**Background**
Packing halls want to stack cartons onto pallets and feed machines with one machine that serves stations all round it. They need a six-axis handling robot with a vacuum gripper. The operators run the robots in two shifts and pay for their repairs, so a fault must be put right where the robot stands.

**Goals**
- Carry 50 kg at the tool flange, gripper included, with a reach of 2,050 mm to the wrist centre. The load's centre of gravity may lie 200 mm beyond the flange face and 200 mm to one side.
- Turn at 150°/s or more on the first three axes, 220°/s on the next two and 300°/s on the last.
- Grip goods at any height from 400 to 1,950 mm, in any direction, with the flange pointing down 1.6 m from the turning axis.
- Take cartons of up to 20 kg and 400 mm depth by one upright face, packs of up to 5 kg and 300 mm width from above, and soft layer sheets.
- Repeat a position within ±0.1 mm.
- Keep hold of the goods if electricity fails.

**Constraints**
- 1,200 robots a year.
- Floor space 1.2 x 1.2 m; no single lift over 650 kg.
- Any motor can be changed on site with the arm left standing.
- Each of the first three axes needs mechanical stops that hold an overrun at full load and speed.
- IP54, and IP67 at the wrist.
- Tool flange to ISO 9409-1-100-6-M8.
- A separate cabinet supplies 200 V servo power, 90 V for brakes, encoder supply and 24 V with IO-Link. Air comes at 6 bar.
- The maker machines, cuts gears, cuts and welds plate, heat-treats, paints and assembles. It buys castings, forgings, mouldings, pressings, rubber parts and catalogue units.

**Design reasoning**

**What the load asks of each axis**

I start with the arm stretched level. An upper arm of 870 mm, set 150 mm ahead of the turning axis, and a forearm of 1,016 mm, raised 170 mm at the elbow, give 150 + 870 + √(1,016² + 170²) = 2,050 mm.

The load then hangs 2,275 mm from the shoulder axis, J2: 50 x 9.81 x 2.275 = 1.1 kN m. I estimate the moving links at 235 kg, centred 0.77 m out, which adds 1.8 kN m. J2 must hold 2.9 kN m. A 26 N m motor through 141:1 at 85% gives 3.1 kN m, so I leave out a balancer. A gas spring would allow a smaller motor, but it is one more part for the operator to renew.

| Axis | Needs, steady | Has, rated / peak | Speed |
|---|---|---|---|
| J1 | no gravity load | 1,310 / 4,380 N m | 175°/s |
| J2 | 2,900 N m | 3,100 / 7,800 | 175°/s |
| J3 | about 1,000 | 1,310 / 3,500 | 175°/s |
| J4 | 208 | 275 / 710 | 250°/s |
| J5 | 208 | 270 / 695 | 250°/s |
| J6 | 98 | 189 / 480 | 355°/s |

The wrist's 208 N m, without its own small weight, is 490 N on a lever of √(375² + 200²) = 425 mm. J1 swings about 550 kg m², so its peak torque reaches full speed in 0.4 s at best. With one axis moving at a time, J2's motor runs fastest, at 141 x 175 / 6 = 4,110 rpm of its 4,200. The wrist's drives are coupled, and with all three axes at full speed J6's motor can reach 4,180.

**Getting high enough**

With the flange down, the middle row of cups lies 251 mm below the wrist centre. At 1.6 m out the wrist can rise √(1,900² − 1,450²) = 1,228 mm above J2. On the floor, with J2 at 565 mm, the arm would grip at 1,542 mm at most. A longer arm would raise J2's moment, which has little in hand. So I put the arm on a stand 630 mm high, and the limit becomes 2,172 mm.

The stand sees its worst load when J2 accelerates the upright arm at peak torque: 7.8 kN m, plus about 5 kN of side force at 1.2 m, is 14 kN m at the floor. Stress is trivial in a 460 mm square tube with 10 mm walls; stiffness sets its size. Eight 12 mm gussets spread the load into a 1,070 mm floor plate with eight anchors. Tube and plates are S235, cut and welded, and the top plate is ground after welding.

**Where the motors and cables go**

J1 and J3 have hollow cycloidal reducers, so that the harness runs through their middles. Each motor stands beside its axis and drives a centre gear: 3:1, then 43:1. A motor on the axis would be simpler but would block the cables. J2 does have its motor on the axis. There the harness goes round by a duct, crosses on the axis and enters the hollow upper arm. It is clamped on both sides of each of these joints, and the tightest twist is 180° in 0.6 m at J1.

The three wrist motors could sit at the wrist. Their power leads would then have to follow J4 through a full turn each way, and the wrist would be bulky and hard to seal. I put them in the elbow, on three concentric drives, two of which run on through the forearm. The price is three bevel pairs, set by shims. Wheels of 66, 61 and 48 teeth get smaller toward the motors, so each motor can come out with its 22-tooth pinion.

The reducers' main bearings are also the joint bearings; J5 has one more, opposite its reducer. J1's sees about 10 kN m of tilting, against 17.6 kN m allowed at peak.

**Iron to the elbow, aluminium beyond**

Base, turret and upper arm are ductile iron, since their sag is magnified at the tool. From the elbow outward the castings are A356, because iron would weigh 2.6 times as much where weight loads J2 most. Sand casting suits 1,200 a year and allows the cored rooms for gears and cables. It asks for 1.2° of draft and 3 mm of stock on milled faces. A welded arm would need the same machining and would distort first.

Spur gears are 42CrMo4 bar, heat-treated to 32 HRC first and finish-hobbed last on ground bores, so no furnace distorts the teeth. Bevel gears are case-hardened 16MnCr5.

At J2 and J3 the housing carries both reducer and motor. A ground spigot with 0.06 mm of play centres the reducer case, and one dowel in a radial slot clocks it; two fixed dowels would fight the spigot. Motors, reducers, bearings, seals, plugs, valves and cups are bought.

**Stopping an overrun**

J1 has to turn a full circle, so a fixed stop would take away the pin's own width. A pin under the turret pushes a sliding dog instead, which meets the end of its guide when the pin is 2° past the half turn. The 36 mm pin is soft steel: at a flow stress of 350 MPa its plastic moment is 36³ / 6 x 350 = 2.7 kN m, which over 55° absorbs 2.6 kJ, equal to ½ x 550 x 3.05². It is then renewed.

At J3 two soft steel tubes, 20 mm outside and 15.5 inside, yield at about 29 kN. The drive's peak is 3,500 / 0.135 = 26 kN. Folding at an estimated 39 kN over 25 mm, a tube takes 1 kJ, against about 0.6 kJ in the moving load. J2 has urethane bumpers.

**Gripper**

Six 100 x 40 mm cups at 60 kPa pull 1.3 kN. About the lowest row they hold 1,300 x 0.076 = 100 N m, and a 20 kg carton, 400 mm deep, asks 39. Two bellows cups lift packs from above, and a pin gripper takes sheets. The ejector valves stay open without power. Two free hose loops cross the wrist axes, held only at their ends, so that J4 and J6 keep a full turn each way.

**Building and repairing it**

The stand is welded and painted. The J1 reducer, turret and base are bolted together upside down, turned over and set on the stand. The J1 motor, the J2 drive and the upper arm follow, then elbow, forearm and wrist as bench-built units, then harness, grease, covers and gripper. Four M16 eyes on the base lift the arm without its stand. Motor pinions slide on by hand and are held by a screw, so nothing is pressed through a motor's bearings.

**Check against the brief**

- Payload and reach: reach met, 2,050 mm; 50 kg to be tested. J2 has only about 6% in hand when held level with the wrist bent to bring the load farthest out, 2,325 mm, and about 4% with the thicker elbow walls, all on estimated weights. The links must be weighed before release; if they are heavier, J2 needs the gas spring.
- Speeds: met, 175, 250 and 355°/s.
- Grip height: met for cartons; at 400 mm the pin gripper clears the floor by 56 mm. Packs are reached too, but at 1,950 mm J5 is bent by 110°, where the gripper can't turn all round. **Missed for sheets**: the pin gripper's tips reach 1,828 mm at most. It must sit 130 mm higher on its plate, for 1,958 mm; at 1,950 mm J5 is then bent by 117°, where the gripper can't turn all round either. Which turns stay free has to be worked out. How far the folded arm may then lean forward, before the gripper's frame and cups meet turret and base, has to be worked out, and the pin gripper's clearance to the forearm tested.
- Goods: met at rest for cartons, whose weight also needs a friction of only 196 / 1,300 = 0.15, and for packs: two 54 mm cups at 60 kPa lift 275 N against 49. Not shown for sheets, whose hold on the pins is to be tested; so is all grip in motion. The pin gripper hangs 172 mm below the bellows cups and 268 mm below the lowest row of oval cups, so low goods can be taken only where there is free room under it. If the whole top row of cups leaked, the rest would hold 33 N m, too little for the largest carton. So the two top cups have an ejector each, and 217 x 0.304 = 66 N m remain with any one vacuum line lost. One valve feeds both, so that the lower rows can still take low cartons alone. Each ejector has a vacuum switch, and the controller must bar a lift until all cups in use hold.
- Repeatability: to be tested.
- Power failure: met while air lasts. The compressor may stop too, so a tank with a check valve must feed all five ejectors and the pin gripper until the goods are taken off; its size is still open. The pin gripper hangs on a two-coil 5/2 valve, which stays as last switched; one with a spring return could drop a sheet.
- Floor space: met, 1,070 mm square.
- Lifts: met, about 575 kg for arm and tool and 430 for the stand.
- Motor change: met for J1, which carries no gravity load. **Missed at J2 and J3**: the brake leaves with the motor, so the arm must be propped first. Adjustable struts across J2 and J3 must come with the robot, with tapped pads on the castings to bolt them to, since a motor can fail in any pose. The pads' places and the struts' lengths have to be worked out for every pose, at 2.9 kN m on J2 and about 1 on J3. To be tested for the wrist motors, which sit close together. Their brakes leave with them too, so the goods must be off and the gripper propped or slung before one comes out.
- Other repairs: not shown. The J1 reducer's screws are reached only from under the base, so the arm must come off its stand; how that and a new harness are done on site has to be worked out.
- Stops: **missed at J1 and J3**. Both take the moving load's energy with servo power cut, though J1's pin has nothing in hand for its motor's rotor. If the drive still pushes, neither has enough: at J3 that adds 26 kN x 25 mm = 0.65 kJ. **Missed at J2**. Its bumpers can't take the 2 kJ of an overrun at full speed, and nothing shows yet that they bear the drive's peak, 7.8 / 0.2 = 39 kN. J1 needs a thicker pin, J3 stronger buffers and J2 steel buffers of twice J3's stroke, all sized for load, rotor and drive together, then tested; their seats must bear more, and J2 loses travel. Over 50 mm, 0.2 m from the axis, the 2 kJ brake the arm with 2 / (0.05 / 0.2) = 8 kN m, about the drive's peak; 25 mm would double that and overload J1's bearing.
- IP54 and IP67: to be tested. Two M8 holes in the base's front run through into its cable room and must be plugged first. The J5 joint face relies on flange sealant, as there is no room for a second O-ring.
- Tool flange: met, six M8 on a 100 mm circle with a 63 mm recess. Cabinet supply: met, 200 V motors, 90 V brakes and 24 V valves. Air: not shown; the ejectors want the full 6 bar, so the pressure loss with all five running has to be worked out.

Two more compromises remain. The elbow housing has the least margin of the castings: an estimated 59 MPa in ordinary swings against a fatigue limit of 60 to 70, to be proved on test. A crack would drop the forearm, so its walls must first be thickened until the stress is 60 / 1.5 = 40 MPa; an estimated 8 kg more there costs J2 8 x 9.81 x 0.87 = 68 N m, or 2% of its torque. And with J5 bent beyond about 100° the gripper can meet the forearm, in a tight fold the hose rail can meet the turret, and a folded arm that leans forward can bring the gripper against stand, base and turret; limits in the controller must keep the arm out of all three zones, and have yet to be set.

The model that follows doesn't have the stronger stops, the thicker elbow housing, the struts with their pads, the higher pin gripper, the air tank or the base's two plugs yet. All six hold up its release.

design.py (build123d, millimetres) builds the pieces and their assembly, and ends with product, the parts list, where each made piece names the folder of its shop programs. Its other words: bodies: what moves as one, the first standing still; joins: how the copies of a body hold; joints: a tree, each at 0 in the pose drawn; stops: copies that meet at the end of a range; couples: gears, screws, belts and cables; followers: pushed along until they touch; cables: drawn only; order: each copy with the way it comes from, and how far; show: about six seconds of the product at work; stands: false if it is held, hung or bolted down; mounted: what a wall, door or bench holds; pushed: stays until it is moved on; yearly: how many are made in a year; spec: the ratings, loads, sizes and flows of such a product; drives: what moves each axis; tools: tool points with their payload; tolerances: datums, sizes and fits that matter, by piece. Part 1 of 5:

FILE: design.py
"""Six-axis handling robot, 50 kg at 2,050 mm, on a welded riser, with a vacuum gripper."""
import functools
import math
from dataclasses import dataclass, replace

from build123d import *


# ---------------------------------------------------------------- axes and pose
RISER_H = 630
J1_X = -18  # the J1 axis stands ahead of the riser's middle
J2_X, J2_Z = -150, 565
UPPER_ARM, ELBOW_RISE, FOREARM, FLANGE = 870, 170, 1016, 175
J1_POSE, ARM_LEAN, FOREARM_DIP, TOOL_TURN = 1, 38.3, 42.6, -5

BASE = Pos(J1_X, 0, RISER_H)
TURRET = BASE * Rot(0, 0, J1_POSE)
ARM = TURRET * Pos(J2_X, 0, J2_Z) * Rot(0, ARM_LEAN, 0)
ELBOW = ARM * Pos(0, 0, UPPER_ARM) * Rot(0, -ARM_LEAN - FOREARM_DIP, 0)
FORE = ELBOW * Pos(0, 0, ELBOW_RISE)
WRIST = FORE * Pos(-FOREARM, 0, 0)
SWING = WRIST * Rot(0, FOREARM_DIP, 0)
TOOL = SWING * Pos(0, 0, -FLANGE) * Rot(0, 0, TOOL_TURN)

# ---------------------------------------------------------------- shop sizes
X, Y, Z = Vector(1, 0, 0), Vector(0, 1, 0), Vector(0, 0, 1)
STOCK = 3  # on the machined faces of castings
PRINT = 25  # how far a core reaches into the mould
DRAFT = math.tan(math.radians(1.2))
PLAY, WIDE_PLAY = 0.04, 0.16  # off a pilot or journal, and off the J1 case's spigot, which sets no mesh and whose seat is too wide for the boring head
SPIGOT_PLAY = 0.06  # off the ground spigots of the J2 and J3 cases (H7 on g6)
TIGHT, SEAT_TIGHT, RING_TIGHT = 0.02, 0.02, 0.01  # off a gear's ground bore, off a bearing's seat in aluminium (N7), on its journal (k5)
SLIDE = 0.02  # on a pinion's ground bore (G7, for a motor shaft of h6), and on the width of a dowel's slot (F7)
SHIM = 1  # DIN 988, picked in steps of 0.05 at assembly
DOWEL_D, DOWEL_L = 8, 20  # ISO 8734
DOWEL_DEPTH, SLOT_L = DOWEL_L / 2 + 1, 9
LEAD_IN = 0.5
RAMP_L, RAMP_SLOPE = 1.5, math.tan(math.radians(30))  # the most slender cone that a chamfer mill cuts
GASKET, GASKET_SHEET = 1, 1.2  # squeezed and free
CORD, GROOVE_W, GROOVE_DEPTH = 1.5, 2, 1.15  # O-rings in flange faces, ISO 3601
PITCH = {4: 0.7, 5: 0.8, 6: 1, 8: 1.25, 10: 1.5, 12: 1.75, 16: 2, 20: 2.5}
PORT_PITCH = 1.5  # M12 x 1.5 grease ports, M16 x 1.5 air ports and sockets
CORE = {4: 3.3, 5: 4.2, 6: 5, 8: 6.8, 10: 8.5, 12: 10.2, 16: 14, 20: 17.5}
CLEAR = {4: 4.5, 5: 5.5, 6: 6.6, 8: 9, 10: 11, 12: 13.5, 20: 24}
HEAD = {4: 7, 5: 8.5, 6: 10, 8: 13, 10: 16, 12: 18, 16: 24, 20: 30}  # ISO 4762
HEX_KEY = {4: 3, 5: 4, 6: 5, 8: 6, 10: 8, 12: 10, 16: 14, 20: 17}


# ---------------------------------------------------------------- sketches and bodies
def level(z):
    return Plane.XY.offset(z)


def side(y):
    """Sketch plane (x, z) at y."""
    return Plane.XZ.offset(-y)


def front(x):
    """Sketch plane (y, z) at x."""
    return Plane.YZ.offset(x)


def axis(point, along, toward=None):
    along = Vector(along)
    return Plane(point, x_dir=toward or (Y if abs(along.X) > 0.9 else X - along * along.X), z_dir=along)


def at(point, along=Z, toward=None):
    return axis(point, along, toward).location


def polar(r, angle):
    return r * math.cos(math.radians(angle)), r * math.sin(math.radians(angle))


def ring(r, count, first=0):
    return [polar(r, first + 360 * k / count) for k in range(count)]


def grid(us, vs):
    return [(u, v) for u in us for v in vs]


def on(plane, spots):
    return [plane.from_local_coords(spot) for spot in spots]


def corners(points):
    """The circles in the corners (u, v, radius) of a polygon, anticlockwise; a hollow corner's radius is negative."""
    points = [(*p, 0)[:3] for p in points]
    if sum(a[0] * b[1] - a[1] * b[0] for a, b in zip(points, points[1:] + points[:1])) < 0:
        points.reverse()
    circles = []
    for k, (u, v, r) in enumerate(points):
        here = Vector(u, v)
        back, ahead = ((Vector(*p[:2]) - here).normalized() for p in (points[k - 1], points[(k + 1) % len(points)]))
        turn = ahead.cross(back).Z
        centre = here + (back + ahead) * (r / abs(turn)) if r else here
        circles.append((centre.X, centre.Y, math.copysign(r, turn)))
    return circles


def oblong(u0, u1, v0, v1, r=0):
    return corners([(u0, v0, r), (u1, v0, r), (u1, v1, r), (u0, v1, r)])


def both_sides(points):
    """A polygon from its half at +v."""
    return corners(points + [(p[0], -p[1], *p[2:]) for p in reversed(points)])


def outline(circles, inset=0):
    """The face inside a belt laid anticlockwise round circles (u, v, radius)."""
    circles = [(Vector(u, v), r - inset) for u, v, r in circles]
    if len(circles) == 1:
        return Face(Wire.make_circle(circles[0][1], Plane(circles[0][0])))
    runs = []
    for (a, ra), (b, rb) in zip(circles, circles[1:] + circles[:1]):
        way, lean = (b - a).normalized(), (ra - rb) / (b - a).length
        out = way * lean + way.cross(Z) * math.sqrt(1 - lean**2)
        runs.append((a + out * ra, b + out * rb, Z.cross(out)))
    edges = []
    for (start, end, way), following in zip(runs, runs[1:] + runs[:1]):
        edges.append(Edge.make_line(start, end))
        if (following[0] - end).length > 1e-6:
            edges.append(Edge.make_tangent_arc(end, way, following[0]))
    return Face(Wire(edges))


def profile(plane, points):
    """A half section (radius, height, corner radius) about the plane's normal."""
    return plane.location * Plane.XZ.location * outline(corners(points))


def turn(plane, points, mode=Mode.ADD):
    revolve(profile(plane, points), Axis(plane.origin, plane.z_dir), mode=mode)


def revolved(plane, points):
    return Solid.revolve(profile(plane, points), 360, Axis(plane.origin, plane.z_dir))


def sleeve(bore, outer, z0, z1, lead=0):
    """Half section of a tube or rod, from its diameters."""
    r = outer / 2
    return [(bore / 2, z0), *([(r - lead, z0), (r, z0 + lead), (r, z1 - lead), (r - lead, z1)] if lead else [(r, z0), (r, z1)]), (bore / 2, z1)]


def stack(sections, first=0, last=0):
    """A ruled body through sections, with the edges of its two ends rounded."""
    solid = Solid.make_loft([s.outer_wire() for s in sections], ruled=True)
    for r, end in ((first, sections[0]), (last, sections[-1])):
        if r:
            solid = solid.fillet(r, min(solid.faces(), key=lambda f: (f.center() - end.center()).length).edges())
    return solid


def drafted(planes, circles, a, parting, b, first=0, last=0):
    """A body from a to b that is widest at its parting."""
    return stack([planes(h) * outline(circles, abs(h - parting) * DRAFT) for h in dict.fromkeys((a, parting, b))], first, last)


def crossed(side_view, front_view, half, r=0):
    """The body that has both outlines, parted at x = 0, rounded where they meet."""
    wall = Solid.extrude(side(-400) * outline(side_view), Y * 800)
    solid = (wall & drafted(front, front_view, -half, 0, half)).solid()
    if r:
        upright = [e for f in solid.faces() if abs(f.normal_at().Y) < 1e-6 for e in f.edges()]
        solid = solid.fillet(r, [e for e in upright if upright.count(e) == 1])
    return solid


def faceted(facets, r, inset=0):
    """The body behind flat facets (outward normal, point), all edges rounded."""
    solid = Solid.make_box(2000, 2000, 2000, Plane((-1000, -1000, -1000)))
    for normal, point in facets:
        solid = solid.split(Plane(point, z_dir=normal).offset(-r), Keep.BOTTOM)
    return solid.offset_3d([], r - inset)


# ---------------------------------------------------------------- machined features
@dataclass
class Holes:
    """Holes that start at points and run against out. kind: drill, ream, tap (blind), nut (tapped through) or sink (flat floor)."""
    points: list
    out: Vector
    d: float
    depth: float
    kind: str = "drill"
    fine: float = 0

    @property
    def pitch(self):
        return self.fine or PITCH[self.d]

    @property
    def core(self):
        return self.d - self.fine if self.fine else CORE[self.d]

    @property
    def drilled(self):
        return self.depth + 2 * self.pitch if self.kind == "tap" else self.depth

    def solids(self):
        shape = [(0, 0.01), (self.d / 2, 0.01), (self.d / 2, -self.depth)]
        if self.kind == "tap":
            shape += [(self.core / 2, -self.depth), (self.core / 2, -self.drilled)]
        one = revolved(Plane.XY, shape + [(0, -self.drilled)])
        return [at(p, self.out) * one for p in self.points]

    def moved(self, place):
        return Bolts.moved(self, place)


@dataclass
class Seat:
    """A round recess or faced ring that rises from its floor along out. cored: the hole that is there before. fit: bored to IT7, with a lead-in."""
    name: str
    floor: tuple
    out: Vector
    d: float
    height: float
    cored: float = 0
    fit: bool = False
    lead: float = LEAD_IN  # none where a ramp takes its place
    grade: str = "H7"

    def solids(self):
        r, h = self.d / 2, self.height
        mouth = [(r, h - self.lead), (r + self.lead, h)] if self.fit and self.lead else [(r, h)]
        return [revolved(axis(self.floor, self.out), [(0, 0), (r, 0), *mouth, (0, h)])]


@dataclass
class Ramp:
    """The cone in the mouth of a bore that leads a seal, an O-ring or a drawn cup in."""
    name: str
    mouth: tuple
    out: Vector
    d: float
    length: float = RAMP_L

    @property
    def floor(self):
        return Vector(self.mouth) - self.out * self.length

    def solids(self):
        return [revolved(axis(self.mouth, self.out), [(0, 0), *ramp(self.d, 0, -self.length), (0, -self.length)])]


def ramp(d, mouth, length=RAMP_L):
    """The half section of that cone, from the mouth inward."""
    return [(d / 2 + abs(length) * RAMP_SLOPE, mouth), (d / 2, mouth + length)]


@dataclass
class Flat:
    """A face or pocket floor in a plane, cleared along out."""
    name: str
    plane: Plane
    out: Vector
    circles: list
    height: float

    def solids(self):
        return [Solid.extrude(self.plane * outline(self.circles), self.out * self.height)]


@dataclass
class BackFace:
    """The ring behind a flange that looks along out, faced in to d for its screw heads."""
    floor: tuple
    out: Vector
    d: float
    flange: float
    width: float

    def solids(self):
        return [revolved(axis(self.floor, self.out), sleeve(self.d, self.flange + 10, -self.width, 0))]


@dataclass
class Groove:
    """An O-ring's groove in a face that looks along the plane's normal."""
    plane: Plane
    bore: float

    @property
    def out(self):
        return self.plane.z_dir

    @property
    def floor(self):
        return self.plane.offset(-GROOVE_DEPTH).origin

    def solids(self):
        return [revolved(self.plane, sleeve(self.bore, self.bore + 2 * GROOVE_W, -GROOVE_DEPTH, 0))]


@dataclass
class Circlip:
    """DIN 471 on a shaft or DIN 472 in a bore, from z = 0 to t."""
    d: float
    t: float
    groove: float
    width: float
    band: float
    lug: float

    @property
    def play(self):
        return (self.width - self.t) / 2

    def make(self):
        hand, r = math.copysign(1, self.d - self.groove), self.groove / 2
        eyes = [polar(r + hand * self.lug / 2, s * math.degrees(self.lug / r)) for s in (-1, 1)]
        with BuildPart() as clip:
            with BuildSketch():
                with BuildLine():
                    lug_end = math.degrees(1.6 * self.lug / r)
                    edge = [(r + hand * reach, angle) for reach, angle in ((0, lug_end / 4), (self.lug, lug_end / 4), (self.lug, lug_end), (0.6 * self.band, lug_end))]
                    for s in (-1, 1):
                        Polyline([polar(reach, s * angle) for reach, angle in edge])
                    for (reach, angle), back in ((edge[0], r), (edge[-1], r + hand * self.band)):
                        ThreePointArc(polar(reach, angle), (-back, 0), polar(reach, -angle))
                make_face()
                with Locations(eyes):
                    Circle(self.lug / 5, mode=Mode.SUBTRACT)
            extrude(amount=self.t, dir=Z)
        return clip.part


CLIP_12, CLIP_25 = Circlip(12, 1, 11.5, 1.1, 1.8, 3.3), Circlip(25, 1.2, 23.9, 1.3, 3, 4.4)
CLIP_32, CLIP_47 = Circlip(32, 1.2, 33.7, 1.3, 3.2, 5.4), Circlip(47, 1.75, 49.5, 1.85, 4.4, 6.4)


@dataclass
class ClipGroove:
    """The groove for a circlip that stands on floor, along out."""
    clip: Circlip
    floor: tuple
    out: Vector

    def solids(self):
        clip = self.clip
        mouth = clip.d + math.copysign(0.5, clip.d - clip.groove)
        return [revolved(axis(self.floor, self.out), sleeve(*sorted((mouth, clip.groove)), -clip.play, clip.t + clip.play))]


def dowel(point, out, depth=DOWEL_DEPTH):
    """The reamed hole for a dowel"""
    return Holes([Vector(point)], out, DOWEL_D, depth, "ream")


def slotted(hole, centre=(0, 0, 0)):
    """A dowel's hole as a slot that points to what centres the piece: only its flanks fit, so that the two don't fight"""
    mouth, out = hole.points[0], hole.out
    floor = axis(mouth - out * hole.depth, out, out.cross(mouth - centre).cross(out))
    return Flat("dowel slot", floor, out, [(s * (SLOT_L - DOWEL_D) / 2, 0, (DOWEL_D + SLIDE) / 2) for s in (-1, 1)], hole.depth)


def hole_and_slot(holes):
    """The seats for a pair of dowels: a reamed hole places the piece, and a slot clocks it."""
    return [replace(holes, points=holes.points[1:]), slotted(holes, holes.points[1])]


def port(point, out, reach):
    """The thread for a DIN 906 plug, and the passage from there to a grease bath."""
    return [Holes([point], out, 12, 10, "tap", PORT_PITCH), Holes([point], out, 6, reach)]


@dataclass
class Bolts:
    """ISO 4762 screws. The points lie on the tapped face, and the heads bear at grip along out."""
    points: list
    out: Vector
    d: int
    length: int
    grip: float

    def lifted(self, by):
        return [Vector(p) + self.out * by for p in self.points]

    def tapped(self, through=0):
        return Holes(self.points, self.out, self.d, through or math.ceil(self.length - self.grip + 1.5 * PITCH[self.d]), "nut" if through else "tap")

    def clear(self):
        return Holes(self.lifted(self.grip), self.out, CLEAR[self.d], self.grip + 0.5)

    def sunk(self, depth, d=0):
        return Holes(self.lifted(self.grip + depth), self.out, d or math.ceil(HEAD[self.d] * 1.08), depth, "sink")

    def moved(self, place):
        return replace(self, points=[(place * Pos(p)).position for p in self.points], out=(place * Pos(self.out)).position - place.position)


def machine(features):
    for feature in features:
        add(feature.solids(), mode=Mode.SUBTRACT, clean=False)


def machined(casting, features):
    with BuildPart() as piece:
        add(casting)
        machine(features)
    return piece.part


@dataclass
class Plate:
    """A piece cut from plate: it rises from its plane by thickness. windows are cut with it, holes are drilled or cut."""
    plane: Plane
    circles: list
    thickness: float
    windows: tuple = ()
    holes: tuple = ()

    def make(self):
        with BuildPart() as piece:
            extrude(self.plane * outline(self.circles), self.thickness, self.plane.z_dir)
            for window in self.windows:
                extrude(self.plane * outline(window), self.thickness, self.plane.z_dir, mode=Mode.SUBTRACT)
            machine(self.holes)
        return piece.part


def gasket(plane, circles, window, bolts):
    return Plate(plane.offset((GASKET - GASKET_SHEET) / 2), circles, GASKET_SHEET, [window], [bolts.clear()])


def shrunk(circles, by):
    return [(u, v, r - by) for u, v, r in circles]


# ---------------------------------------------------------------- servo motors
PLUG_NOSE, GLAND_DEPTH = 10, 4
LATCH_H, LATCH_L, LATCH_Z, LATCH_ROOM = 0.4, 2, -6, 0.2  # a plug's sprung latch ring, and its end room in the socket's groove


@dataclass
class Plug:
    """A keyed, self-latching circular plug on its socket's mouth at z = 0; its contacts are not drawn"""
    d: float
    length: float
    cable: float
    elbow: float = 0  # how far an angled plug's gland reaches along +x
    swivel: float = 0  # of its socket's key, from the motor's axis

    @property
    def gland(self):
        return at((self.elbow, 0, self.length - 0.4 * self.d), X) if self.elbow else Pos(0, 0, self.length)

    def nose(self, room=0):
        r = 0.4 * self.d - 1
        latch = [(r, LATCH_Z - LATCH_L), (r + LATCH_H, LATCH_Z - LATCH_L / 4), (r + LATCH_H, LATCH_Z + room), (r, LATCH_Z + room)]
        return revolved(Plane.XY, [*sleeve(0, 2 * r, -PLUG_NOSE, 1, LEAD_IN)[:3], *latch, (r, 1), (0, 1)]).split(front(r - 1), Keep.BOTTOM)

    def socket(self, mouth, height):
        turn(Plane(mouth), sleeve(0, 0.85 * self.d, -height, 0))
        add(mouth * self.nose(LATCH_ROOM), mode=Mode.SUBTRACT)

    def make(self):
        with BuildPart() as plug:
            turn(Plane.XY, sleeve(0, self.d, 0, self.length / 3, 1))  # the sleeve that frees the latch
            turn(Plane.XY, sleeve(0, 0.8 * self.d, 0, self.length, 1))
            if self.elbow:
                turn(Plane(self.gland), sleeve(0, 0.65 * self.d, -self.elbow, 0, 2))
            turn(Plane(self.gland), sleeve(0, self.cable + 0.6, -GLAND_DEPTH, 0), Mode.SUBTRACT)
            add(self.nose())
        return plug.part


SHOULDER_PLUG, MAIN_PLUG, WRIST_PLUG, ENCODER_PLUG = Plug(46, 66, 11, 60), Plug(44, 58, 9, 50, -90), Plug(22, 50, 7), Plug(15, 42, 5)  # M40, MS 24-10, M17, M12


@dataclass
class Motor:
    """AC servo motor with brake and pulse coder. The flange face is z = 0 and the shaft points to +z."""
    square: float
    pilot: float
    circle: float
    screw: int
    lengths: tuple  # to the ends of flange, frame, brake and coder
    shaft: float
    reach: float
    key: float
    plug: Plug

    @property
    def bolts(self):
        return Bolts(on(Plane.XY, ring(self.circle / 2, 4, 45)), -Z, self.screw, {6: 20, 8: 25, 12: 30}[self.screw], self.lengths[0])

    @property
    def journal(self):
        return self.shaft + 3

    @property
    def centre_hole(self):  # DIN 332-2
        d = 5 if self.shaft <= 16 else 8 if self.shaft <= 24 else 12
        return Holes([Z * self.reach], Z, d, 2 * d + 4, "tap")

    @property
    def sockets(self):
        """Mouths of the power and the coder socket: at the side for an angled plug, else at the rear."""
        frame, brake, coder = self.lengths[1:]
        if self.plug.elbow:
            out = Vector(*polar(1, 120))
            return at((0, self.square / 2, -(frame + brake) / 2), Y, Z) * Rot(0, 0, self.plug.swivel), at(out * (0.27 * self.square + PLUG_NOSE) - Z * (brake + 18), out, Z)
        return at((*polar(0.39 * self.square, 24), -coder), -Z), at((*polar(8, 204), -coder - PLUG_NOSE), -Z)

    @property
    def bearings(self):
        return [Pos(0, 0, z) for z in (-13, 1 - self.lengths[1])]

    @property
    def o_rings(self):
        return [Groove(Plane.XY, round(self.pilot + 2))]

    def make_frame(self):
        flange, frame = self.lengths[:2]
        with BuildPart() as piece:
            with BuildSketch():
                Rectangle(self.square, self.square)
                Circle(self.circle / 2 + self.screw + 1, mode=Mode.INTERSECT)
            extrude(amount=-flange)
            with BuildSketch(level(-flange)) as body:
                Rectangle(0.96 * self.square, 0.96 * self.square)
                chamfer(body.vertices(), 0.27 * self.square)
            extrude(amount=flange - frame)
            turn(Plane.XY, sleeve(0, self.pilot - PLAY, -1, 3, LEAD_IN))
            turn(Plane.XY, sleeve(0, 0.88 * self.square, 14 - frame, -14), Mode.SUBTRACT)
            turn(Plane.XY, sleeve(0, 2 * self.journal, 1 - frame, -1), Mode.SUBTRACT)
            turn(Plane.XY, sleeve(0, self.journal + 1, -frame, 3), Mode.SUBTRACT)
            machine([self.bolts.clear(), *self.o_rings])
        return piece.part

    def make_stator(self):
        with BuildPart() as piece:
            turn(Plane.XY, sleeve(0.5 * self.square + 1, 0.88 * self.square, 16 - self.lengths[1], -16, 4))
        return piece.part

    def make_bearing(self):
        with BuildPart() as piece:
            turn(Plane.XY, sleeve(self.journal + PLAY, 2 * self.journal, 0, 12, LEAD_IN))
        return piece.part

    def make_rotor(self):
        with BuildPart() as piece:
            turn(Plane.XY, sleeve(0, self.shaft, 0, self.reach, LEAD_IN))
            turn(Plane.XY, sleeve(0, self.journal, -self.lengths[2] - 8, HUB_START))
            turn(Plane.XY, sleeve(0, 1.3 * self.journal, 13.05 - self.lengths[1], -13.05))
            turn(Plane.XY, sleeve(0, 0.5 * self.square, 20 - self.lengths[1], -20))  # magnets
            turn(Plane.XY, sleeve(0, 0.6 * self.square, -self.lengths[1] - 6, -self.lengths[1] - 1))  # brake disc
            turn(Plane.XY, sleeve(0, 0.4 * self.square, -self.lengths[2] - 9, -self.lengths[2] - 7))  # code disc
            add(shaft_key(self.shaft, self.key, 8, self.reach - 2))
            machine([self.centre_hole])
        return piece.part

    def make_brake(self):
        frame, brake = self.lengths[1:3]
        with BuildPart() as piece:
            turn(Plane.XY, sleeve(self.journal + 2, 0.78 * self.square, -brake, -frame, 1))
            self.plug.socket(self.sockets[0], 0.15 * self.square if self.plug.elbow else self.lengths[3] - frame - 10)
            turn(Plane.XY, sleeve(0, 0.6 * self.square + 2, -frame - 6.3, -frame), Mode.SUBTRACT)
        return piece.part

    def make_encoder(self):
        brake, coder = self.lengths[2:]
        r = 0.27 * self.square
        with BuildPart() as piece:
            turn(Plane.XY, [(0, -brake), (r, -brake), (r - 1, -coder, 6), (0, -coder)])
            ENCODER_PLUG.socket(self.sockets[1], PLUG_NOSE + 3)
            turn(Plane.XY, sleeve(0, 2 * r - 8, 4 - coder, -brake), Mode.SUBTRACT)
        return piece.part


def key_top(shaft, key):
    """DIN 6885: from the shaft's axis to the key's back."""
    return shaft / 2 + {4: 1.5, 5: 2, 6: 2.5, 8: 3, 10: 3}[key]


def shaft_key(shaft, key, z0, z1):
    r = key / 2 - 0.01
    return Solid.extrude(front(key_top(shaft, key)) * outline([(0, z0 + r, r), (0, z1 - r, r)]), X * -key)


def keyway(shaft, key, z0, z1):
    extrude(level(z0) * outline(oblong(0, key_top(shaft, key) + 0.3, -key / 2, key / 2)), z1 - z0, Z, mode=Mode.SUBTRACT)


HUB_START = 4  # from a motor's flange to the shoulder of its shaft
SHOULDER_MOTOR = Motor(174, 114.3, 200, 12, (17, 160, 212, 246), 32, 50, 10, SHOULDER_PLUG)
MAIN_MOTOR = Motor(130, 110, 145, 8, (12, 130, 172, 205), 24, 36, 8, MAIN_PLUG)
WRIST_MOTOR = Motor(90, 80, 100, 6, (10, 105, 140, 168), 16, 30, 5, WRIST_PLUG)


# ---------------------------------------------------------------- bearings
@dataclass
class BallBearing:
    """Two rings that meet at race; the outer one's inner half lies back from the faces."""
    name: str
    bore: float
    race: float
    outside: float
    width: float

    def make_inner(self):
        return make_ring(self.bore, self.race, self.width, 0)

    def make_outer(self):
        with BuildPart() as piece:
            add(make_ring(self.race + 0.1, self.outside, self.width))
            for z in (0, self.width):
                turn(level(z), sleeve(0, (self.race + self.outside) / 2, -0.3, 0.3), Mode.SUBTRACT)
        return piece.part


@dataclass
class NeedleBearing:
    """A drawn cup and its needles, which run on a hardened and ground shaft. Its middle is z = 0."""
    name: str
    bore: float
    outside: float
    width: float
    needle: float
    count: int
    piece: str = "Needle bearing"

    @property
    def wall(self):
        return (self.outside - self.bore) / 2 - self.needle

    @property
    def seat(self):
        """The cup takes its size from its seat: the middle of N6, in steel."""
        return self.outside - (0.015 if self.outside <= 18 else 0.02)

    @property
    def light_seat(self):
        """The middle of R6, in aluminium."""
        return self.seat - 0.01

    def make_cup(self):
        with BuildPart() as cup:
            Cylinder(self.outside / 2 + RING_TIGHT, self.width)  # a free cup is wider than its seat
            fillet(cup.edges().filter_by(GeomType.CIRCLE), 0.8 * self.wall)  # drawn and rolled over
            Cylinder(self.outside / 2 - self.wall, self.width - 2 * self.wall, mode=Mode.SUBTRACT)
            Cylinder(self.bore / 2 + 0.2 * self.needle, self.width, mode=Mode.SUBTRACT)  # the lips keep the cage in
        return cup.part

    def make_needles(self):
        middle, room = (self.bore + self.needle) / 2, self.width - 2 * self.wall
        with BuildPart() as needles:
            Cylinder(middle + 0.25 * self.needle, room - 0.2)  # the cage
            Cylinder(middle - 0.2 * self.needle, room, mode=Mode.SUBTRACT)
            with PolarLocations(middle, self.count):
                Cylinder(self.needle / 2 - 0.01, room - 0.4 * self.needle - 0.6)
        return needles.part


BALL_6201, BALL_6005, BALL_6809 = BallBearing("6201", 12, 18.4, 32, 10), BallBearing("6005", 25, 32, 47, 12), BallBearing("6809", 45, 49, 58, 7)  # open: they run in the wrist's grease
HK1210, HK2816 = NeedleBearing("HK1210", 12, 16, 10, 1.5, 22), NeedleBearing("HK2816", 28, 35, 16, 2.5, 28, "Large needle bearing")
THRUST_D, THRUST_WASHER_T = 26, 1  # AS1226
SEAL_W, SLIM_SEAL_W = 7, 3  # DIN 3760, and the G type that goes with a drawn cup


# ---------------------------------------------------------------- cycloidal reducers, inside
@dataclass
class Reducer:
    """The carrier's output face is z = 0 and the unit lies behind it."""
    ratio: int
    length: float
    carrier: float
    race: float
    body: float
    flange: float
    flange_at: tuple
    bore: float
    input: tuple  # bore, outside, from, to
    case_bolts: Bolts
    carrier_bolts: Bolts
    face_seal: int
    shoulders: tuple = ()  # of the input, where its gear stops
    input_play: float = PLAY  # wide where the motor's shaft alone carries the input
    spigot_play: float = PLAY

    @property
    def dowel(self):
        return Vector(*polar(round(self.carrier_bolts.points[0].length), 40))

    @property
    def case_dowels(self):
        """At J2 and J3 the case's housing also carries the motor: a close spigot centres the case, and one dowel between the flange's screws clocks it."""
        spots = self.case_bolts.points
        return [spots[4].rotate(Axis.Z, 180 / len(spots))] * (self in (J2_REDUCER, J3_REDUCER))

    @property
    def key_at(self):
        return self.input[3] - 1 - KEY_L if self is J5_REDUCER else self.input[2] + 1

    @property
    def cranks(self):
        return ring((self.carrier + self.bore) / 4, 3, 60)

    @property
    def crank_d(self):
        return round((self.carrier - self.bore) / 6)

    @property
    def bearings(self):
        return [Pos(0, 0, -share * self.length) for share in (0.38, 0.94)]

    @property
    def discs(self):
        return [Pos(0, 0, -share * self.length) for share in (0.575, 0.755)]

    @property
    def o_rings(self):
        """Under the case's flange, in the carrier's face and under J1's cable tube."""
        return [Groove(-level(-self.flange_at[1]), self.body + 2), Groove(Plane.XY, self.face_seal)] + [Groove(-level(1 - self.length), self.bore + 4)] * (self is J1_REDUCER)

    def posts(self, gap):
        """The three posts that join the carrier's plates; its bolts run in them."""
        last = max((p for p in self.carrier_bolts.points if p.X > abs(p.Y)), key=lambda p: p.Y)
        r, angle, edge = math.hypot(last.X, last.Y), math.degrees(math.atan2(last.Y, last.X)), 0.7 * self.carrier_bolts.d + gap
        with BuildSketch(level(-0.76 * self.length), mode=Mode.PRIVATE) as sketch:
            for k in range(3):
                SlotArc(Edge.make_three_point_arc(*(polar(r, 120 * k + a) for a in (-angle, 0, angle))), 2 * edge)
        return sketch.sketch

    def make_case(self):
        with BuildPart() as piece:
            turn(Plane.XY, sleeve(self.race - 3, self.body - self.spigot_play, -self.length, -4, LEAD_IN))
            turn(Plane.XY, sleeve(self.race, self.flange, -self.flange_at[1], -self.flange_at[0], 1))
            for place in self.bearings:
                turn(Plane(place), sleeve(0, self.race, 0, 0.16 * self.length), Mode.SUBTRACT)
            machine(self.o_rings[:1] + ([self.case_bolts.tapped(), *J1_OUTLET] if self is J1_REDUCER else [self.case_bolts.clear(), *[dowel(point, -Z) for point in self.case_dowels]]))
        return piece.part

    def make_carrier(self):
        bolts = self.carrier_bolts
        with BuildPart() as piece:
            turn(Plane.XY, sleeve(self.bore, self.carrier - PLAY, -0.4 * self.length, 0, LEAD_IN))
            turn(Plane.XY, sleeve(self.bore, self.carrier - PLAY, 1 - self.length, -0.76 * self.length))
            extrude(self.posts(0), 0.36 * self.length, Z)
            for place in self.bearings:
                turn(Plane(place), sleeve(self.carrier - 3 - PLAY, self.race, -0.02, 0.16 * self.length + 0.02), Mode.SUBTRACT)
            for spot in self.cranks:
                turn(axis((*spot, 0), Z), sleeve(0, self.crank_d, -self.length, -0.2 * self.length), Mode.SUBTRACT)
            machine([*self.o_rings[1:], dowel(self.dowel, Z)])
            machine([bolts.tapped()] if bolts.out.Z > 0 else [bolts.clear(), bolts.sunk(self.length - bolts.grip)])
            machine([J1_TUBE_BOLTS.tapped()] if self is J1_REDUCER else [J5_FACE_BOLTS.tapped()] if self is J5_REDUCER else [])
        return piece.part

    def make_bearing(self):
        with BuildPart() as piece:
            turn(Plane.XY, sleeve(self.carrier - 3, self.race, 0, 0.16 * self.length, LEAD_IN))
        return piece.part

    def make_seal(self):
        r0, r1, z0, z1 = (self.carrier - PLAY) / 2, (self.race - 3) / 2, -0.21 * self.length, -4
        with BuildPart() as piece:
            turn(Plane.XY, [(r1, z0), (r1, z1), (r0 + 1, z1), (r0, (z0 + z1) / 2), (r0 + 1, z0)])
        return piece.part

    def make_disc(self):
        tip, lobes = self.race / 2 - 2, 29
        with BuildPart() as piece:
            with BuildSketch():
                with BuildLine():
                    for k in range(lobes):
                        ThreePointArc(*(polar(r, (k + share) * 360 / lobes) for r, share in ((0.97 * tip, 0), (tip, 0.5), (0.97 * tip, 1))))
                make_face()
                Circle(self.bore / 2 + 1, mode=Mode.SUBTRACT)
                with Locations(self.cranks):
                    Circle(self.crank_d / 2 + 2, mode=Mode.SUBTRACT)
            extrude(amount=0.17 * self.length)
            extrude(self.posts(1), self.length, Z, mode=Mode.SUBTRACT)
        return piece.part

    def make_crank(self):
        with BuildPart() as piece:
            turn(Plane.XY, sleeve(0, self.crank_d, 2 - self.length, -0.2 * self.length))
            turn(Plane.XY, sleeve(0, self.crank_d + 4, -0.76 * self.length, -0.4 * self.length))
        return piece.part

    def make_input(self):
        bore, outer, z0, z1 = self.input
        with BuildPart() as piece:
            turn(Plane.XY, sleeve(bore, outer, z0, z1, LEAD_IN))
            turn(Plane.XY, sleeve(bore, self.bore - self.input_play, *(self.shoulders or (2 - self.length, -1))))
            turn(Plane.XY, sleeve(bore, self.bore + 1.5, -0.76 * self.length + 0.05, -0.4 * self.length - 0.05))
            if self in (J1_REDUCER, J3_REDUCER):
                machine([wheel_bolts(self).tapped()])
            elif self is J2_REDUCER:
                turn(Plane.XY, sleeve(0, SHOULDER_MOTOR.shaft, z0, z0 + 47), Mode.SUBTRACT)
                keyway(SHOULDER_MOTOR.shaft, SHOULDER_MOTOR.key, z0, z0 + 47)
            else:
                machine([keyseat(outer, self.key_at)])
            if self is J4_REDUCER:
                machine([Seat("needle seat", (0, 0, z0 + J4_NEEDLE_DEPTH), -Z, HK2816.seat, J4_NEEDLE_DEPTH), Ramp("needle seat", (0, 0, z0), -Z, HK2816.seat)])
        return piece.part


def in_posts(r, count, step):
    return on(Plane.XY, [polar(r, 120 * post + step * (k - (count - 1) / 2)) for post in range(3) for k in range(count)])


def keyseat(d, z):
    return Flat("keyseat", front(key_top(d, KEY) - KEY), X, [(0, z + KEY / 2, KEY / 2), (0, z + KEY_L - KEY / 2, KEY / 2)], 2.6)


KEY, KEY_L = 4, 10  # DIN 6885 A 4 x 4 x 10
J4_NEEDLE_DEPTH = 20
J1_REDUCER = Reducer(43, 125, 260, 284, 294, 330, (5, 120), 98, (72, 96, -122, 45), Bolts(on(level(-120), ring(156, 16)), -Z, 10, 45, 28), Bolts(in_posts(119, 5, 11), -Z, 10, 120, 102), 251, spigot_play=WIDE_PLAY)
J1_OUTLET = port((0, -J1_REDUCER.flange / 2, -80), -Y, 26)
J2_REDUCER = Reducer(141, 81, 220, 250, 268, 320, (51, 75), 50, (0, 48, -90, -2), Bolts(on(level(-75), ring(146, 16, 11.25)), Z, 12, 40, 24), Bolts(in_posts(96, 5, 13), Z, 12, 40, 22), 68, input_play=1, spigot_play=SPIGOT_PLAY)
J3_REDUCER = Reducer(43, 63, 170, 194, 208, 244, (16, 38), 78, (57, 77, -66, -2), Bolts(on(level(-38), ring(113, 16, 1.25)), Z, 8, 35, 22), Bolts(in_posts(70, 4, 16), Z, 10, 35, 20), 82, spigot_play=SPIGOT_PLAY)
J4_REDUCER = Reducer(31, 60, 110, 126, 136, 168, (13, 50), 47, (29.5, 45, -76.5, -2), Bolts(on(level(-50), ring(76, 12, 15)), Z, 8, 50, 37), Bolts(in_posts(44, 3, 22), Z, 8, 35, 22), 54, (-64.5, -1))
J5_REDUCER = Reducer(35, 42, 102, 118, 128, 160, (28, 40), 40, (0, 25, -39, 0), Bolts(on(level(-28), ring(72, 10)), -Z, 6, 30, 17), Bolts(in_posts(41, 3, 18), -Z, 6, 45, 32), 68, (-40, -13))
J6_REDUCER = Reducer(31, 36, 90, 100, 106, 132, (23, 33), 22, (0, 12, -49, -2), Bolts(on(level(-33), ring(60, 8, 22.5)), Z, 5, 20, 10), Bolts(in_posts(38, 2, 30), Z, 6, 16, 7), 50, (-36, -1))


def wheel_bolts(reducer):
    """The centre gear's screws in the end of a hollow input."""
    bore, outer, z0, z1 = reducer.input
    z, out = (z1, Z) if reducer is J1_REDUCER else (z0, -Z)
    return Bolts(on(level(z), ring((bore + outer) / 4, 6)), out, 5, 16, 7)


SLEEVE_D = 18  # the spiral wrap round the tool's lines
CLAMPS = {"Base cable clamp": (54, 48), "Duct cable clamp": (34, 21), "Arm cable clamp": (38, 35), "Hose clamp": (25, 15), "Sleeve clamp": (SLEEVE_D, 15)}  # bore, height of its middle
GUIDES = {"Duct cable guide": (37, 21), "Arm cable guide": (44, 48)}  # smooth rings in which the harness slides and twists

# ---------------------------------------------------------------- riser
FLOOR_HALF, FLOOR_CLIP, FLOOR_T = 535, 65, 25
TOP_HALF, TOP_T, TOP_SKIM = 297, 29.5, 0.5
COLUMN, COLUMN_WALL, COLUMN_R = 460, 10, 14
COLUMN_H = RISER_H - TOP_T - FLOOR_T
GUSSET_T, GUSSET_AT, GUSSET_TOP, GUSSET_TOE = 12, 210, 285, 12
LONG_GUSSET_REACH, SHORT_GUSSET_REACH = 492, 433
LEVELLER_AT = 477
LEVELLERS = Bolts(on(level(FLOOR_T), grid((-LEVELLER_AT, LEVELLER_AT), (-LEVELLER_AT, LEVELLER_AT))), Z, 16, 65, 65 - FLOOR_T)
ANCHORS = grid((-418, 418), (-490, 490)) + grid((-490, 490), (-418, 418))
LIFTING_HOLES = [(-99, -464), (99, 464), (-464, 0), (464, 0)]
FOOT_T = 22
BASE_BOLTS = Bolts(on(Plane.XY, grid((-192, 174), (-218, 218))), Z, 20, 50, FOOT_T - 2)
WASHER_T = 3  # ISO 7089 M20

FLOOR_PLATE = Plate(Plane.XY, both_sides([(-FLOOR_HALF, FLOOR_HALF - FLOOR_CLIP, 10), (FLOOR_CLIP - FLOOR_HALF, FLOOR_HALF, 10), (FLOOR_HALF - FLOOR_CLIP, FLOOR_HALF, 10), (FLOOR_HALF, FLOOR_HALF - FLOOR_CLIP, 10)]), FLOOR_T,
                    holes=[LEVELLERS.tapped(FLOOR_T), Holes(on(level(FLOOR_T), ANCHORS), Z, 20, FLOOR_T), Holes(on(level(FLOOR_T), LIFTING_HOLES), Z, 25, FLOOR_T)])
TOP_PLATE = Plate(level(-TOP_T), oblong(-TOP_HALF, TOP_HALF, -TOP_HALF, TOP_HALF, 40), TOP_T, [[(0, 0, 150)]], [BASE_BOLTS.moved(Pos(J1_X, 0, 0)).tapped(TOP_T)])  # middle hole
LONG_GUSSET, SHORT_GUSSET = (Plate(side(GUSSET_T / 2), corners([(0, 0), (reach - COLUMN / 2, 0), (reach - COLUMN / 2, GUSSET_TOE), (GUSSET_TOP - COLUMN / 2, COLUMN_H), (0, COLUMN_H)]), GUSSET_T) for reach in (LONG_GUSSET_REACH, SHORT_GUSSET_REACH))


def make_floor_plate():
    return FLOOR_PLATE.make()


def make_top_plate():
    return TOP_PLATE.make()


def make_long_gusset():
    return LONG_GUSSET.make()


def make_short_gusset():
    return SHORT_GUSSET.make()


def make_column():
    with BuildPart() as column:
        with BuildSketch():
            RectangleRounded(COLUMN, COLUMN, COLUMN_R)
            RectangleRounded(COLUMN - 2 * COLUMN_WALL, COLUMN - 2 * COLUMN_WALL, COLUMN_R - COLUMN_WALL, mode=Mode.SUBTRACT)
        extrude(amount=COLUMN_H)
    return column.part


# ---------------------------------------------------------------- base
BASE_FRONT, BASE_REAR, BASE_HALF, DECK_Z, BOX_Z = -232, 278, 252, 135, 185
BASE_WALL = 14
J1_FACE = DECK_Z + J1_REDUCER.flange_at[1]
J1_AT = Pos(0, 0, J1_FACE)
DECK_UNDER = DECK_Z - J1_REDUCER.case_bolts.grip
BATH_Z, BATH_UNDER = 119, DECK_UNDER + 1  # the floor of the J1 grease bath
J1_STUB_D, J1_SEAL_D = 80, 100  # its lip seal runs on the cable tube, DIN 3760
J1_SEAL_Z = BATH_Z - RAMP_L - SEAL_W
BASE_PLAN = both_sides([(BASE_FRONT + 2, 122, 24), (-167, 178, 24), (-167, BASE_HALF - 2, 20), (100, BASE_HALF - 2, 24), (140, 186, 24), (240, 186, 20)])
BOX_SLOPE = Vector(0, math.sin(math.radians(40)), math.cos(math.radians(40)))
SLOPE_Y, SLOPE_Z = 220, 141
# The eyes lift the arm without its riser, folded as it stands, on four padded round slings of 2 m or more to one hook.
# Each stands upright on a spot face, and a picked shim turns its ring toward the hook.
EYE_D, EYE_L, EYE_COLLAR, EYE_RING, EYE_BORE, EYE_H = 16, 27, 35, 63, 35, 62  # DIN 580 M16
EYE_X, EYE_Y, EYE_Z = (-143, 238), 224, DECK_Z - 2
EYE_HOLES = [Holes(on(level(EYE_Z), grid((x,), (-EYE_Y, EYE_Y))), Z, EYE_D, EYE_L + 1.5 * PITCH[EYE_D], "tap") for x in EYE_X]
EYE_SEATS = (46, DECK_Z - EYE_Z), (EYE_RING + 3, 34)  # across and deep; the rear ones are sunk into the slopes, with room for the ring to turn
EYE_BOSS = [(0, -25), (22, -25), (21, STOCK, 2), (0, STOCK)]  # carries a rear collar where the slope falls away
PANEL_T = 6
PANEL = corners([(-234, 10, 10), (234, 10, 10), (234, 114, 10), (164, 173, 10), (-164, 173, 10), (-234, 114, 10)])
PANEL_WINDOW = corners([(-210, 32, 12), (210, 32, 12), (210, 96, 12), (148, 148, 12), (-148, 148, 12), (-210, 96, 12)])
PANEL_BOLTS = Bolts(on(front(BASE_REAR), grid((-223, 223), (21, 108)) + grid((-75, 75), (21,)) + grid((-156, -52, 52, 156), (162,))), X, 6, 16, PANEL_T + GASKET)
WELL, WELL_Z = oblong(140, 258, -86, 86, 16), 160  # on top of the connector box, for the J1 end stop
STOP_R, STOP_D = 197, 36
DOG_POST, DOG_FOOT, DOG_FOOT_T, DOG_H = (26, 30), (40, 70), 10, 45  # across and along its way
DOG_TRAVEL = 40  # the turret's stop pin pushes the dog along, and meets the guide's end 2 degrees past its half turn
GUIDE_X, GUIDE_W, GUIDE_HALF, GUIDE_T = 209, 80, 88, 25  # its ends bear on the walls of the well
GUIDE_BOLTS = Bolts(on(level(WELL_Z), grid((229,), (-63, -21, 21, 63))), Z, 10, 25, 14)
GUIDE_HOLES = GUIDE_BOLTS.tapped(13)


def dog_plan(across, along, r=0):
    return oblong(STOP_R - across / 2, STOP_R + across / 2, -along / 2, along / 2, r)

STOP_GUIDE = Plate(level(WELL_Z), oblong(GUIDE_X - GUIDE_W / 2, GUIDE_X + GUIDE_W / 2, -GUIDE_HALF, GUIDE_HALF), GUIDE_T, holes=[
    Flat("way for the foot", level(WELL_Z + DOG_FOOT_T + 0.5), -Z, dog_plan(DOG_FOOT[0] + 1, DOG_FOOT[1] + 2 * DOG_TRAVEL + 16, 9), DOG_FOOT_T + 0.5),
    Flat("slot", level(WELL_Z + GUIDE_T + 0.5), -Z, dog_plan(DOG_POST[0] + 1, DOG_POST[1] + 2 * DOG_TRAVEL, 9), GUIDE_T - DOG_FOOT_T),
    GUIDE_BOLTS.clear(), GUIDE_BOLTS.sunk(GUIDE_T - GUIDE_BOLTS.grip)])
DOG_POST_PLAN = dog_plan(*DOG_POST, 9)
EARTH_BOLT = Bolts([Vector(*polar(150, 56.25), DECK_UNDER)], -Z, 6, 12, 1)
BASE_CLAMP = Holes([Vector(*polar(150, 11.25), DECK_UNDER)], -Z, 6, 10, "tap")
FRONT_HOLES = Holes(on(front(BASE_FRONT), grid((-60, 60), (70,))), -X, 8, 20, "nut")


@functools.cache
def base_skin():
    low, rear = -STOCK, BASE_REAR + STOCK + 2
    walls = lambda x0, x1, half: [((-1, 0, DRAFT), (x0, 0, 0)), ((1, 0, DRAFT), (x1, 0, 0)), ((0, 1, DRAFT), (0, half, 0)), ((0, -1, DRAFT), (0, -half, 0)), (-Z, (0, 0, -40))]
    with BuildPart() as skin:
        add(drafted(level, BASE_PLAN, low, low, DECK_Z, last=7))
        add(faceted([((0, 0.6, -1), (0, -BASE_HALF, 100)), ((0.7, 0.4, -1), (20, -BASE_HALF, 100)), ((-0.5, 0.4, -1), (-30, -BASE_HALF, 100)), (Z, (0, 0, 260)), (-Y, (0, -340, 0))], 40), mode=Mode.SUBTRACT)  # scoop under the J1 grease outlet
        turn(Plane.XY, [(0, 120), (172, 120), (168, DECK_Z + STOCK), (0, DECK_Z + STOCK)])
        add(faceted(walls(156, rear, 174) + [(Z, (0, 0, BOX_Z))], 10))
        add(faceted(walls(200, rear + 0.5, BASE_HALF - 2) + [(Z, (0, 0, BOX_Z - 2))] + [((0, s * BOX_SLOPE.Y, BOX_SLOPE.Z), (0, s * SLOPE_Y, SLOPE_Z)) for s in (-1, 1)], 10))
        for point in EYE_HOLES[1].points:
            turn(axis(point, Z), EYE_BOSS)
        split(bisect_by=level(low))
        add(drafted(level, oblong(BASE_FRONT, rear - 12, -BASE_HALF, BASE_HALF, 18), low, low, FOOT_T, last=3))
        turn(Plane.XY, [(0, DECK_Z + STOCK), (174, DECK_Z + STOCK), (176, 200), (0, 200)], Mode.SUBTRACT)
        turn(Plane.XY, [(0, BATH_Z + STOCK), (136, BATH_Z + STOCK, 5), (138, 160), (0, 160)], Mode.SUBTRACT)
        add(drafted(level, WELL, WELL_Z + 2, 200, 200, first=5), mode=Mode.SUBTRACT)
    return skin.part


@functools.cache
def base_room():
    with BuildPart() as room:
        add(drafted(level, both_sides([(BASE_FRONT + 2 + BASE_WALL, 114, 20), (-112, 204, 20), (-100, BASE_HALF - 2 - BASE_WALL, 14), (92, BASE_HALF - 2 - BASE_WALL, 20), (132, 172, 30), (230, 172, 20)]), -30, -30, 88, last=8))
        turn(Plane.XY, [(0, 0), (196, 0), (192, DECK_UNDER - STOCK, 6), (140, DECK_UNDER - STOCK), (136, BATH_UNDER, 4), (38, BATH_UNDER), (37, BATH_Z + 2 * STOCK), (0, BATH_Z + 2 * STOCK)])
        add(drafted(level, oblong(214, BASE_REAR - BASE_WALL, -205, 205, 14), -30, -30, 92, last=8))
        add(drafted(level, oblong(184, BASE_REAR - BASE_WALL, -156, 156, 14), 20, 20, WELL_Z - 13, last=8))
        add(drafted(level, oblong(100, BASE_REAR - BASE_WALL - 4, -154, 154, 14), 20, 20, DECK_UNDER - STOCK - 2, last=6))
        for y in (-129, 129):
            add(drafted(level, oblong(180, BASE_REAR - BASE_WALL - 2, y - 29, y + 29, 14), 20, 20, BOX_Z - BASE_WALL, last=8))
        extrude(front(216) * outline(PANEL_WINDOW), 100, X)
    return room.part


def base_casting():
    return base_skin() - base_room()


BASE_CUTS = [
    Flat("mounting face", level(0), -Z, oblong(BASE_FRONT - 6, BASE_REAR + 12, -BASE_HALF - 6, BASE_HALF + 6, 12), STOCK),
    Seat("bolt ring", (0, 0, DECK_UNDER), -Z, 336, STOCK, 270),
    Seat("reducer face", (0, 0, DECK_Z), Z, 344, STOCK, 270),
    Seat("reducer pilot", (0, 0, DECK_Z - 6), Z, J1_REDUCER.body, 6, 270, True),
    Seat("bath floor", (0, 0, BATH_Z), Z, 140, STOCK, 72),
    Seat("seal seat", (0, 0, J1_SEAL_Z), Z, J1_SEAL_D, BATH_Z - J1_SEAL_Z, 72, True, 0), Ramp("seal seat", (0, 0, BATH_Z), Z, J1_SEAL_D),
    Seat("tube hole", (0, 0, DECK_UNDER), Z, J1_STUB_D + 4, J1_SEAL_Z - DECK_UNDER, 72),
    Flat("guide seat", level(WELL_Z), Z, oblong(GUIDE_X - 51, GUIDE_X + 51, -GUIDE_HALF - 0.1, GUIDE_HALF + 0.1, 11), BOX_Z - WELL_Z),
    Flat("connector face", front(BASE_REAR), X, oblong(-BASE_HALF - 6, BASE_HALF + 6, -8, BOX_Z + 6, 12), 2 * STOCK),
    J1_REDUCER.case_bolts.moved(J1_AT).clear(), BASE_BOLTS.clear(), BASE_BOLTS.sunk(2, 40), PANEL_BOLTS.tapped(), GUIDE_HOLES, FRONT_HOLES, BASE_CLAMP, EARTH_BOLT.tapped(),
    *[Seat("eye seat", point, Z, d, depth) for holes, (d, depth) in zip(EYE_HOLES, EYE_SEATS) for point in holes.points], *EYE_HOLES,
]


def make_base():
    return machined(base_casting(), BASE_CUTS)


# ---------------------------------------------------------------- turret
TURRET_R, WALL_Y, SHOULDER_R = 195, -25, 168
TURRET_WALL = 15
J2_FACE = WALL_Y - J2_REDUCER.flange_at[1]
J2_AT = at((J2_X, J2_FACE, J2_Z), -Y)
J2_MOTOR_Y = -5
J2_MOTOR_AT = at((J2_X, J2_MOTOR_Y, J2_Z), -Y, -X)
J1_MODULE, J1_PINION_TEETH, J1_WHEEL_TEETH, J1_GEAR_W = 2.5, 28, 84, 20
J1_MOTOR_XY = polar(J1_MODULE * (J1_PINION_TEETH + J1_WHEEL_TEETH) / 2, 72)
J1_MOTOR_Z, J1_ROOF_Z = 352, 334
J1_MOTOR_AT = at((*J1_MOTOR_XY, J1_MOTOR_Z), -Z, Y)
J1_TUBE_D = 70
TROUGH_Y, TROUGH_LOW, TROUGH_TOP = -264, 322, 402
LID_T, DUCT_PLATE_T = 3, 12
TROUGH_WAY = oblong(-4, 59, 333, 390, 12)
TROUGH_HATCH = oblong(-2, 57, -200, -94, 12)
LID_BOLTS = Bolts(on(level(TROUGH_TOP), grid((-14, 69), (-195, -100))), Z, 6, 12, LID_T + GASKET)
TROUGH_CLAMP = Holes([Vector(28, -170, 333)], Z, 6, 14, "nut")
WALL_CLAMPS = Holes(on(side(J2_MOTOR_Y + STOCK), grid((60, -60), (425,))), Y, 6, 10, "tap")  # for the leads of the J1 and J2 motors
DUCT_FOOT_BOLTS = Bolts(on(side(TROUGH_Y), grid((-13, 68), (345, 382))), -Y, 6, 25, DUCT_PLATE_T + GASKET)
RIM_SLOPE = 56  # the motor cover's joint leans from the floor
RIM = Plane((0, 243, 345), x_dir=-X, z_dir=(0, math.sin(math.radians(RIM_SLOPE)), math.cos(math.radians(RIM_SLOPE))))
RIM_EDGE = corners([(-172, -2, 32), (210, -2, 32), (291, 130, 32), (291, 397, 45), (40, 397, 100), (-225, 284, 32), (-225, 62, 32)])
RIM_SPOTS = [(-158, 11), (-62, 10), (27, 10), (114, 10), (196, 11), (242, 72), (279, 134), (280, 217), (280, 296), (275, 368), (219, 386), (137, 386), (45, 385), (-45, 349), (-130, 313), (-210, 272), (-214, 152), (-212, 66)]
COVER_WALL, COVER_FLANGE = 5, 6
RIM_BOLTS = Bolts(on(RIM, RIM_SPOTS), RIM.z_dir, 6, 16, COVER_FLANGE + GASKET)
RIM_BOSS = [(0, -16), (6.5, -16, 3), (6.5, STOCK), (0, STOCK)]
TURRET_SIDE = corners([(-178, 288, 32), (180, 288, 32), (304, 455, 32), (298, 684, 45), (60, 684, 100), (-135, 564, 32), (-165, 400, 600)])  # forward, up
TURRET_HOLES = Holes(on(level(286), [polar(183, angle) for angle in (-150, -120, -35)]), Z, 8, 28, "nut")  # for the J1 limit dogs
SHOULDER_HOLES = Holes(on(side(18), grid((J2_X - 45, J2_X + 45), (690,))), Y, 8, 12, "tap")  # for the user's equipment
WALL_HOLES = Holes(on(side(WALL_Y), grid((-15, 45), (420,))), -Y, 6, 10, "tap")
REAR_HOLE = Holes([(171, -11, 368)], X, 10, 16, "tap")
SHOULDER_BORES = Holes([Vector(p.X, 18, p.Z) for p in J2_REDUCER.case_bolts.moved(J2_AT).points if p.Z > 700], Y, CORE[12], 22)  # the top holes for the J2 reducer come out behind
# The soft stop pin takes an overrun of J1 by bending, with 47 kN over 55 degrees or 2.6 kJ, and is then renewed
STOP_AT = Pos(-STOP_R, 0, J1_FACE - 2)
STOP_H, STOP_SOCKET, STOP_PAD = 64, 40, 35
STOP_BOLT = Bolts([Vector(-STOP_D / 2, 0, STOP_SOCKET / 2)], -X, 8, 30, STOP_PAD - STOP_D / 2)
# The upper arm's lug meets a bumper 1.5 degrees past each end of J2, and a cast ledge backs each
J2_REAR, J2_FRONT, OVERRUN = 90, 135, 1.5
LUG_FACES, LUG_Y, LUG_ROOT_Y = (-34, -112), WALL_Y - 5, -68
BUMPER_L, BUMPER_T, BUMPER_H, LEDGE_T = 50, 32, 40, 45
BUMPER_AT = [Pos(J2_X, WALL_Y, J2_Z) * Rot(0, hand * (lean + OVERRUN), 0) * at((face + hand * BUMPER_T, 0, reach), -Y, Z * hand)
             for hand, lean, face, reach in zip((1, -1), (J2_REAR, J2_FRONT), LUG_FACES, (197, 205))]
BUMPER_BOLTS = Bolts(on(Plane.XY, grid((-15, 15), (10,))), Z, 8, 40, 28)
LEDGE_H = BUMPER_H - 4
LEDGE_HOLES = Holes(on(level(LEDGE_H), grid((-17, 17), (-26,))), Z, 8, 12, "tap").moved(BUMPER_AT[0])
J1_INLET, J2_INLET = (Holes([point], out, 12, 10, "tap", PORT_PITCH) for point, out in (((135, WALL_Y, 348), -Y), ((J2_X - 6, 18, 706), Y)))
J1_PASSAGE = Holes([(104, WALL_Y + 11, 317)], Vector(-1, 0, -1).normalized(), 6, 42)  # from the gear room to the inlet
J2_PASSAGE = Holes([(J2_X - 6, WALL_Y + 4, 689)], Vector(0, -2, -1).normalized(), 6, 32)  # from behind the reducer to the inlet


def turret_side(y, inset=0):
    return Plane((0, y, 0), x_dir=-X, z_dir=Y) * outline(TURRET_SIDE, inset)


@functools.cache
def turret_skin():
    with BuildPart() as skin:
        add(stack([turret_side(WALL_Y, 0.6), turret_side(0), RIM.offset(STOCK) * outline(RIM_EDGE)], first=8))
        turn(axis((J2_X, 0, J2_Z), Y), [(0, WALL_Y - STOCK), (SHOULDER_R - 6, WALL_Y - STOCK), (SHOULDER_R - 1, WALL_Y + 3), (SHOULDER_R, 0), (SHOULDER_R - 1, 18, 14), (0, 18)])
        turn(Plane.XY, [(0, J1_FACE - 20), (136, J1_FACE - 4), (138, J1_FACE - 1), (TURRET_R, J1_FACE + 6, 3), (TURRET_R, 278, 6), (165, 290, 20), (135, 330, 20), (0, 336)])
        trough = lambda y, x0: side(y) * outline(oblong(x0, 80, TROUGH_LOW, TROUGH_TOP + 1, 10), (TROUGH_Y - y) * DRAFT)
        add(stack([trough(TROUGH_Y - STOCK, -25), trough(-10, -42)]))
        add(drafted(side, oblong(-STOP_R - STOP_PAD, -160, J1_FACE - 5, 298, 6), -42, 0, 42, 4, 4))  # pad for the J1 stop
        for bumper in BUMPER_AT:
            seat = Plane(bumper).offset
            add(drafted(seat, oblong(-30, 30, -LEDGE_T, STOCK, 4), WALL_Y, WALL_Y, LEDGE_H, last=2))
        add(drafted(seat, oblong(-32, 32, -LEDGE_T, BUMPER_T, 6), WALL_Y - 8, WALL_Y, 2))
        add(stack([side(0) * outline(oblong(-14, 104, 266, 340, 10)), side(140) * outline(oblong(-10, 97, 270, 336, 10)), side(184) * outline(oblong(18, 68, 272, 335, 10))]))  # web round the J1 pinion
        for x, end in ((134, 122), (68, -168)):  # gussets from the disc to the motor room and to the trough
            add(drafted(side, oblong(x - 11, x + 11, 268, 332, 6), 0, 0, end))
        for point in RIM_BOLTS.points[-3:]:
            turn(axis(point, RIM.z_dir), RIM_BOSS)
    return skin.part


@functools.cache
def turret_room():
    with BuildPart() as room:
        add(stack([turret_side(J2_MOTOR_Y + STOCK, TURRET_WALL), RIM.offset(STOCK) * outline(RIM_EDGE, 22), RIM.offset(STOCK + 1) * outline(RIM_EDGE, 22)]))
        turn(Plane.XY, [(0, 280), (135, 280), (124, J1_ROOF_Z, 8), (0, J1_ROOF_Z)], Mode.SUBTRACT)
        extrude(level(280) * outline([(J1_MOTOR_XY[0] + u, J1_MOTOR_XY[1] + v, r) for u, v, r in oblong(-64, 64, -64, 64, 26)]), J1_MOTOR_Z + STOCK - 280, Z, mode=Mode.SUBTRACT)
        add(stack([side(TROUGH_Y - 30) * outline(TROUGH_WAY), side(-100) * outline(TROUGH_WAY), side(-40) * outline(oblong(-32, 59, 335, 392, 12)), side(30) * outline(oblong(-32, 59, 335, 392, 12))]))
        extrude(level(380) * outline(TROUGH_HATCH), 40, Z)
        for point in RIM_BOLTS.points[9:]:  # bosses where the wall is too shallow for the cover's screws
            turn(axis(point, RIM.z_dir), RIM_BOSS, Mode.SUBTRACT)
        extrude(side(J2_MOTOR_Y + STOCK) * outline(oblong(J2_X - 80, J2_X + 40, J2_Z, J2_Z + 89.5)), 28, Y)
    return room.part


def turret_recess():
    """The room for the J1 gear"""
    return revolved(Plane.XY, [(0, J1_FACE - 55), (106, J1_FACE - 30), (106, 318, 8), (0, 318)])


def turret_casting():
    return turret_skin() - turret_room() - turret_recess()
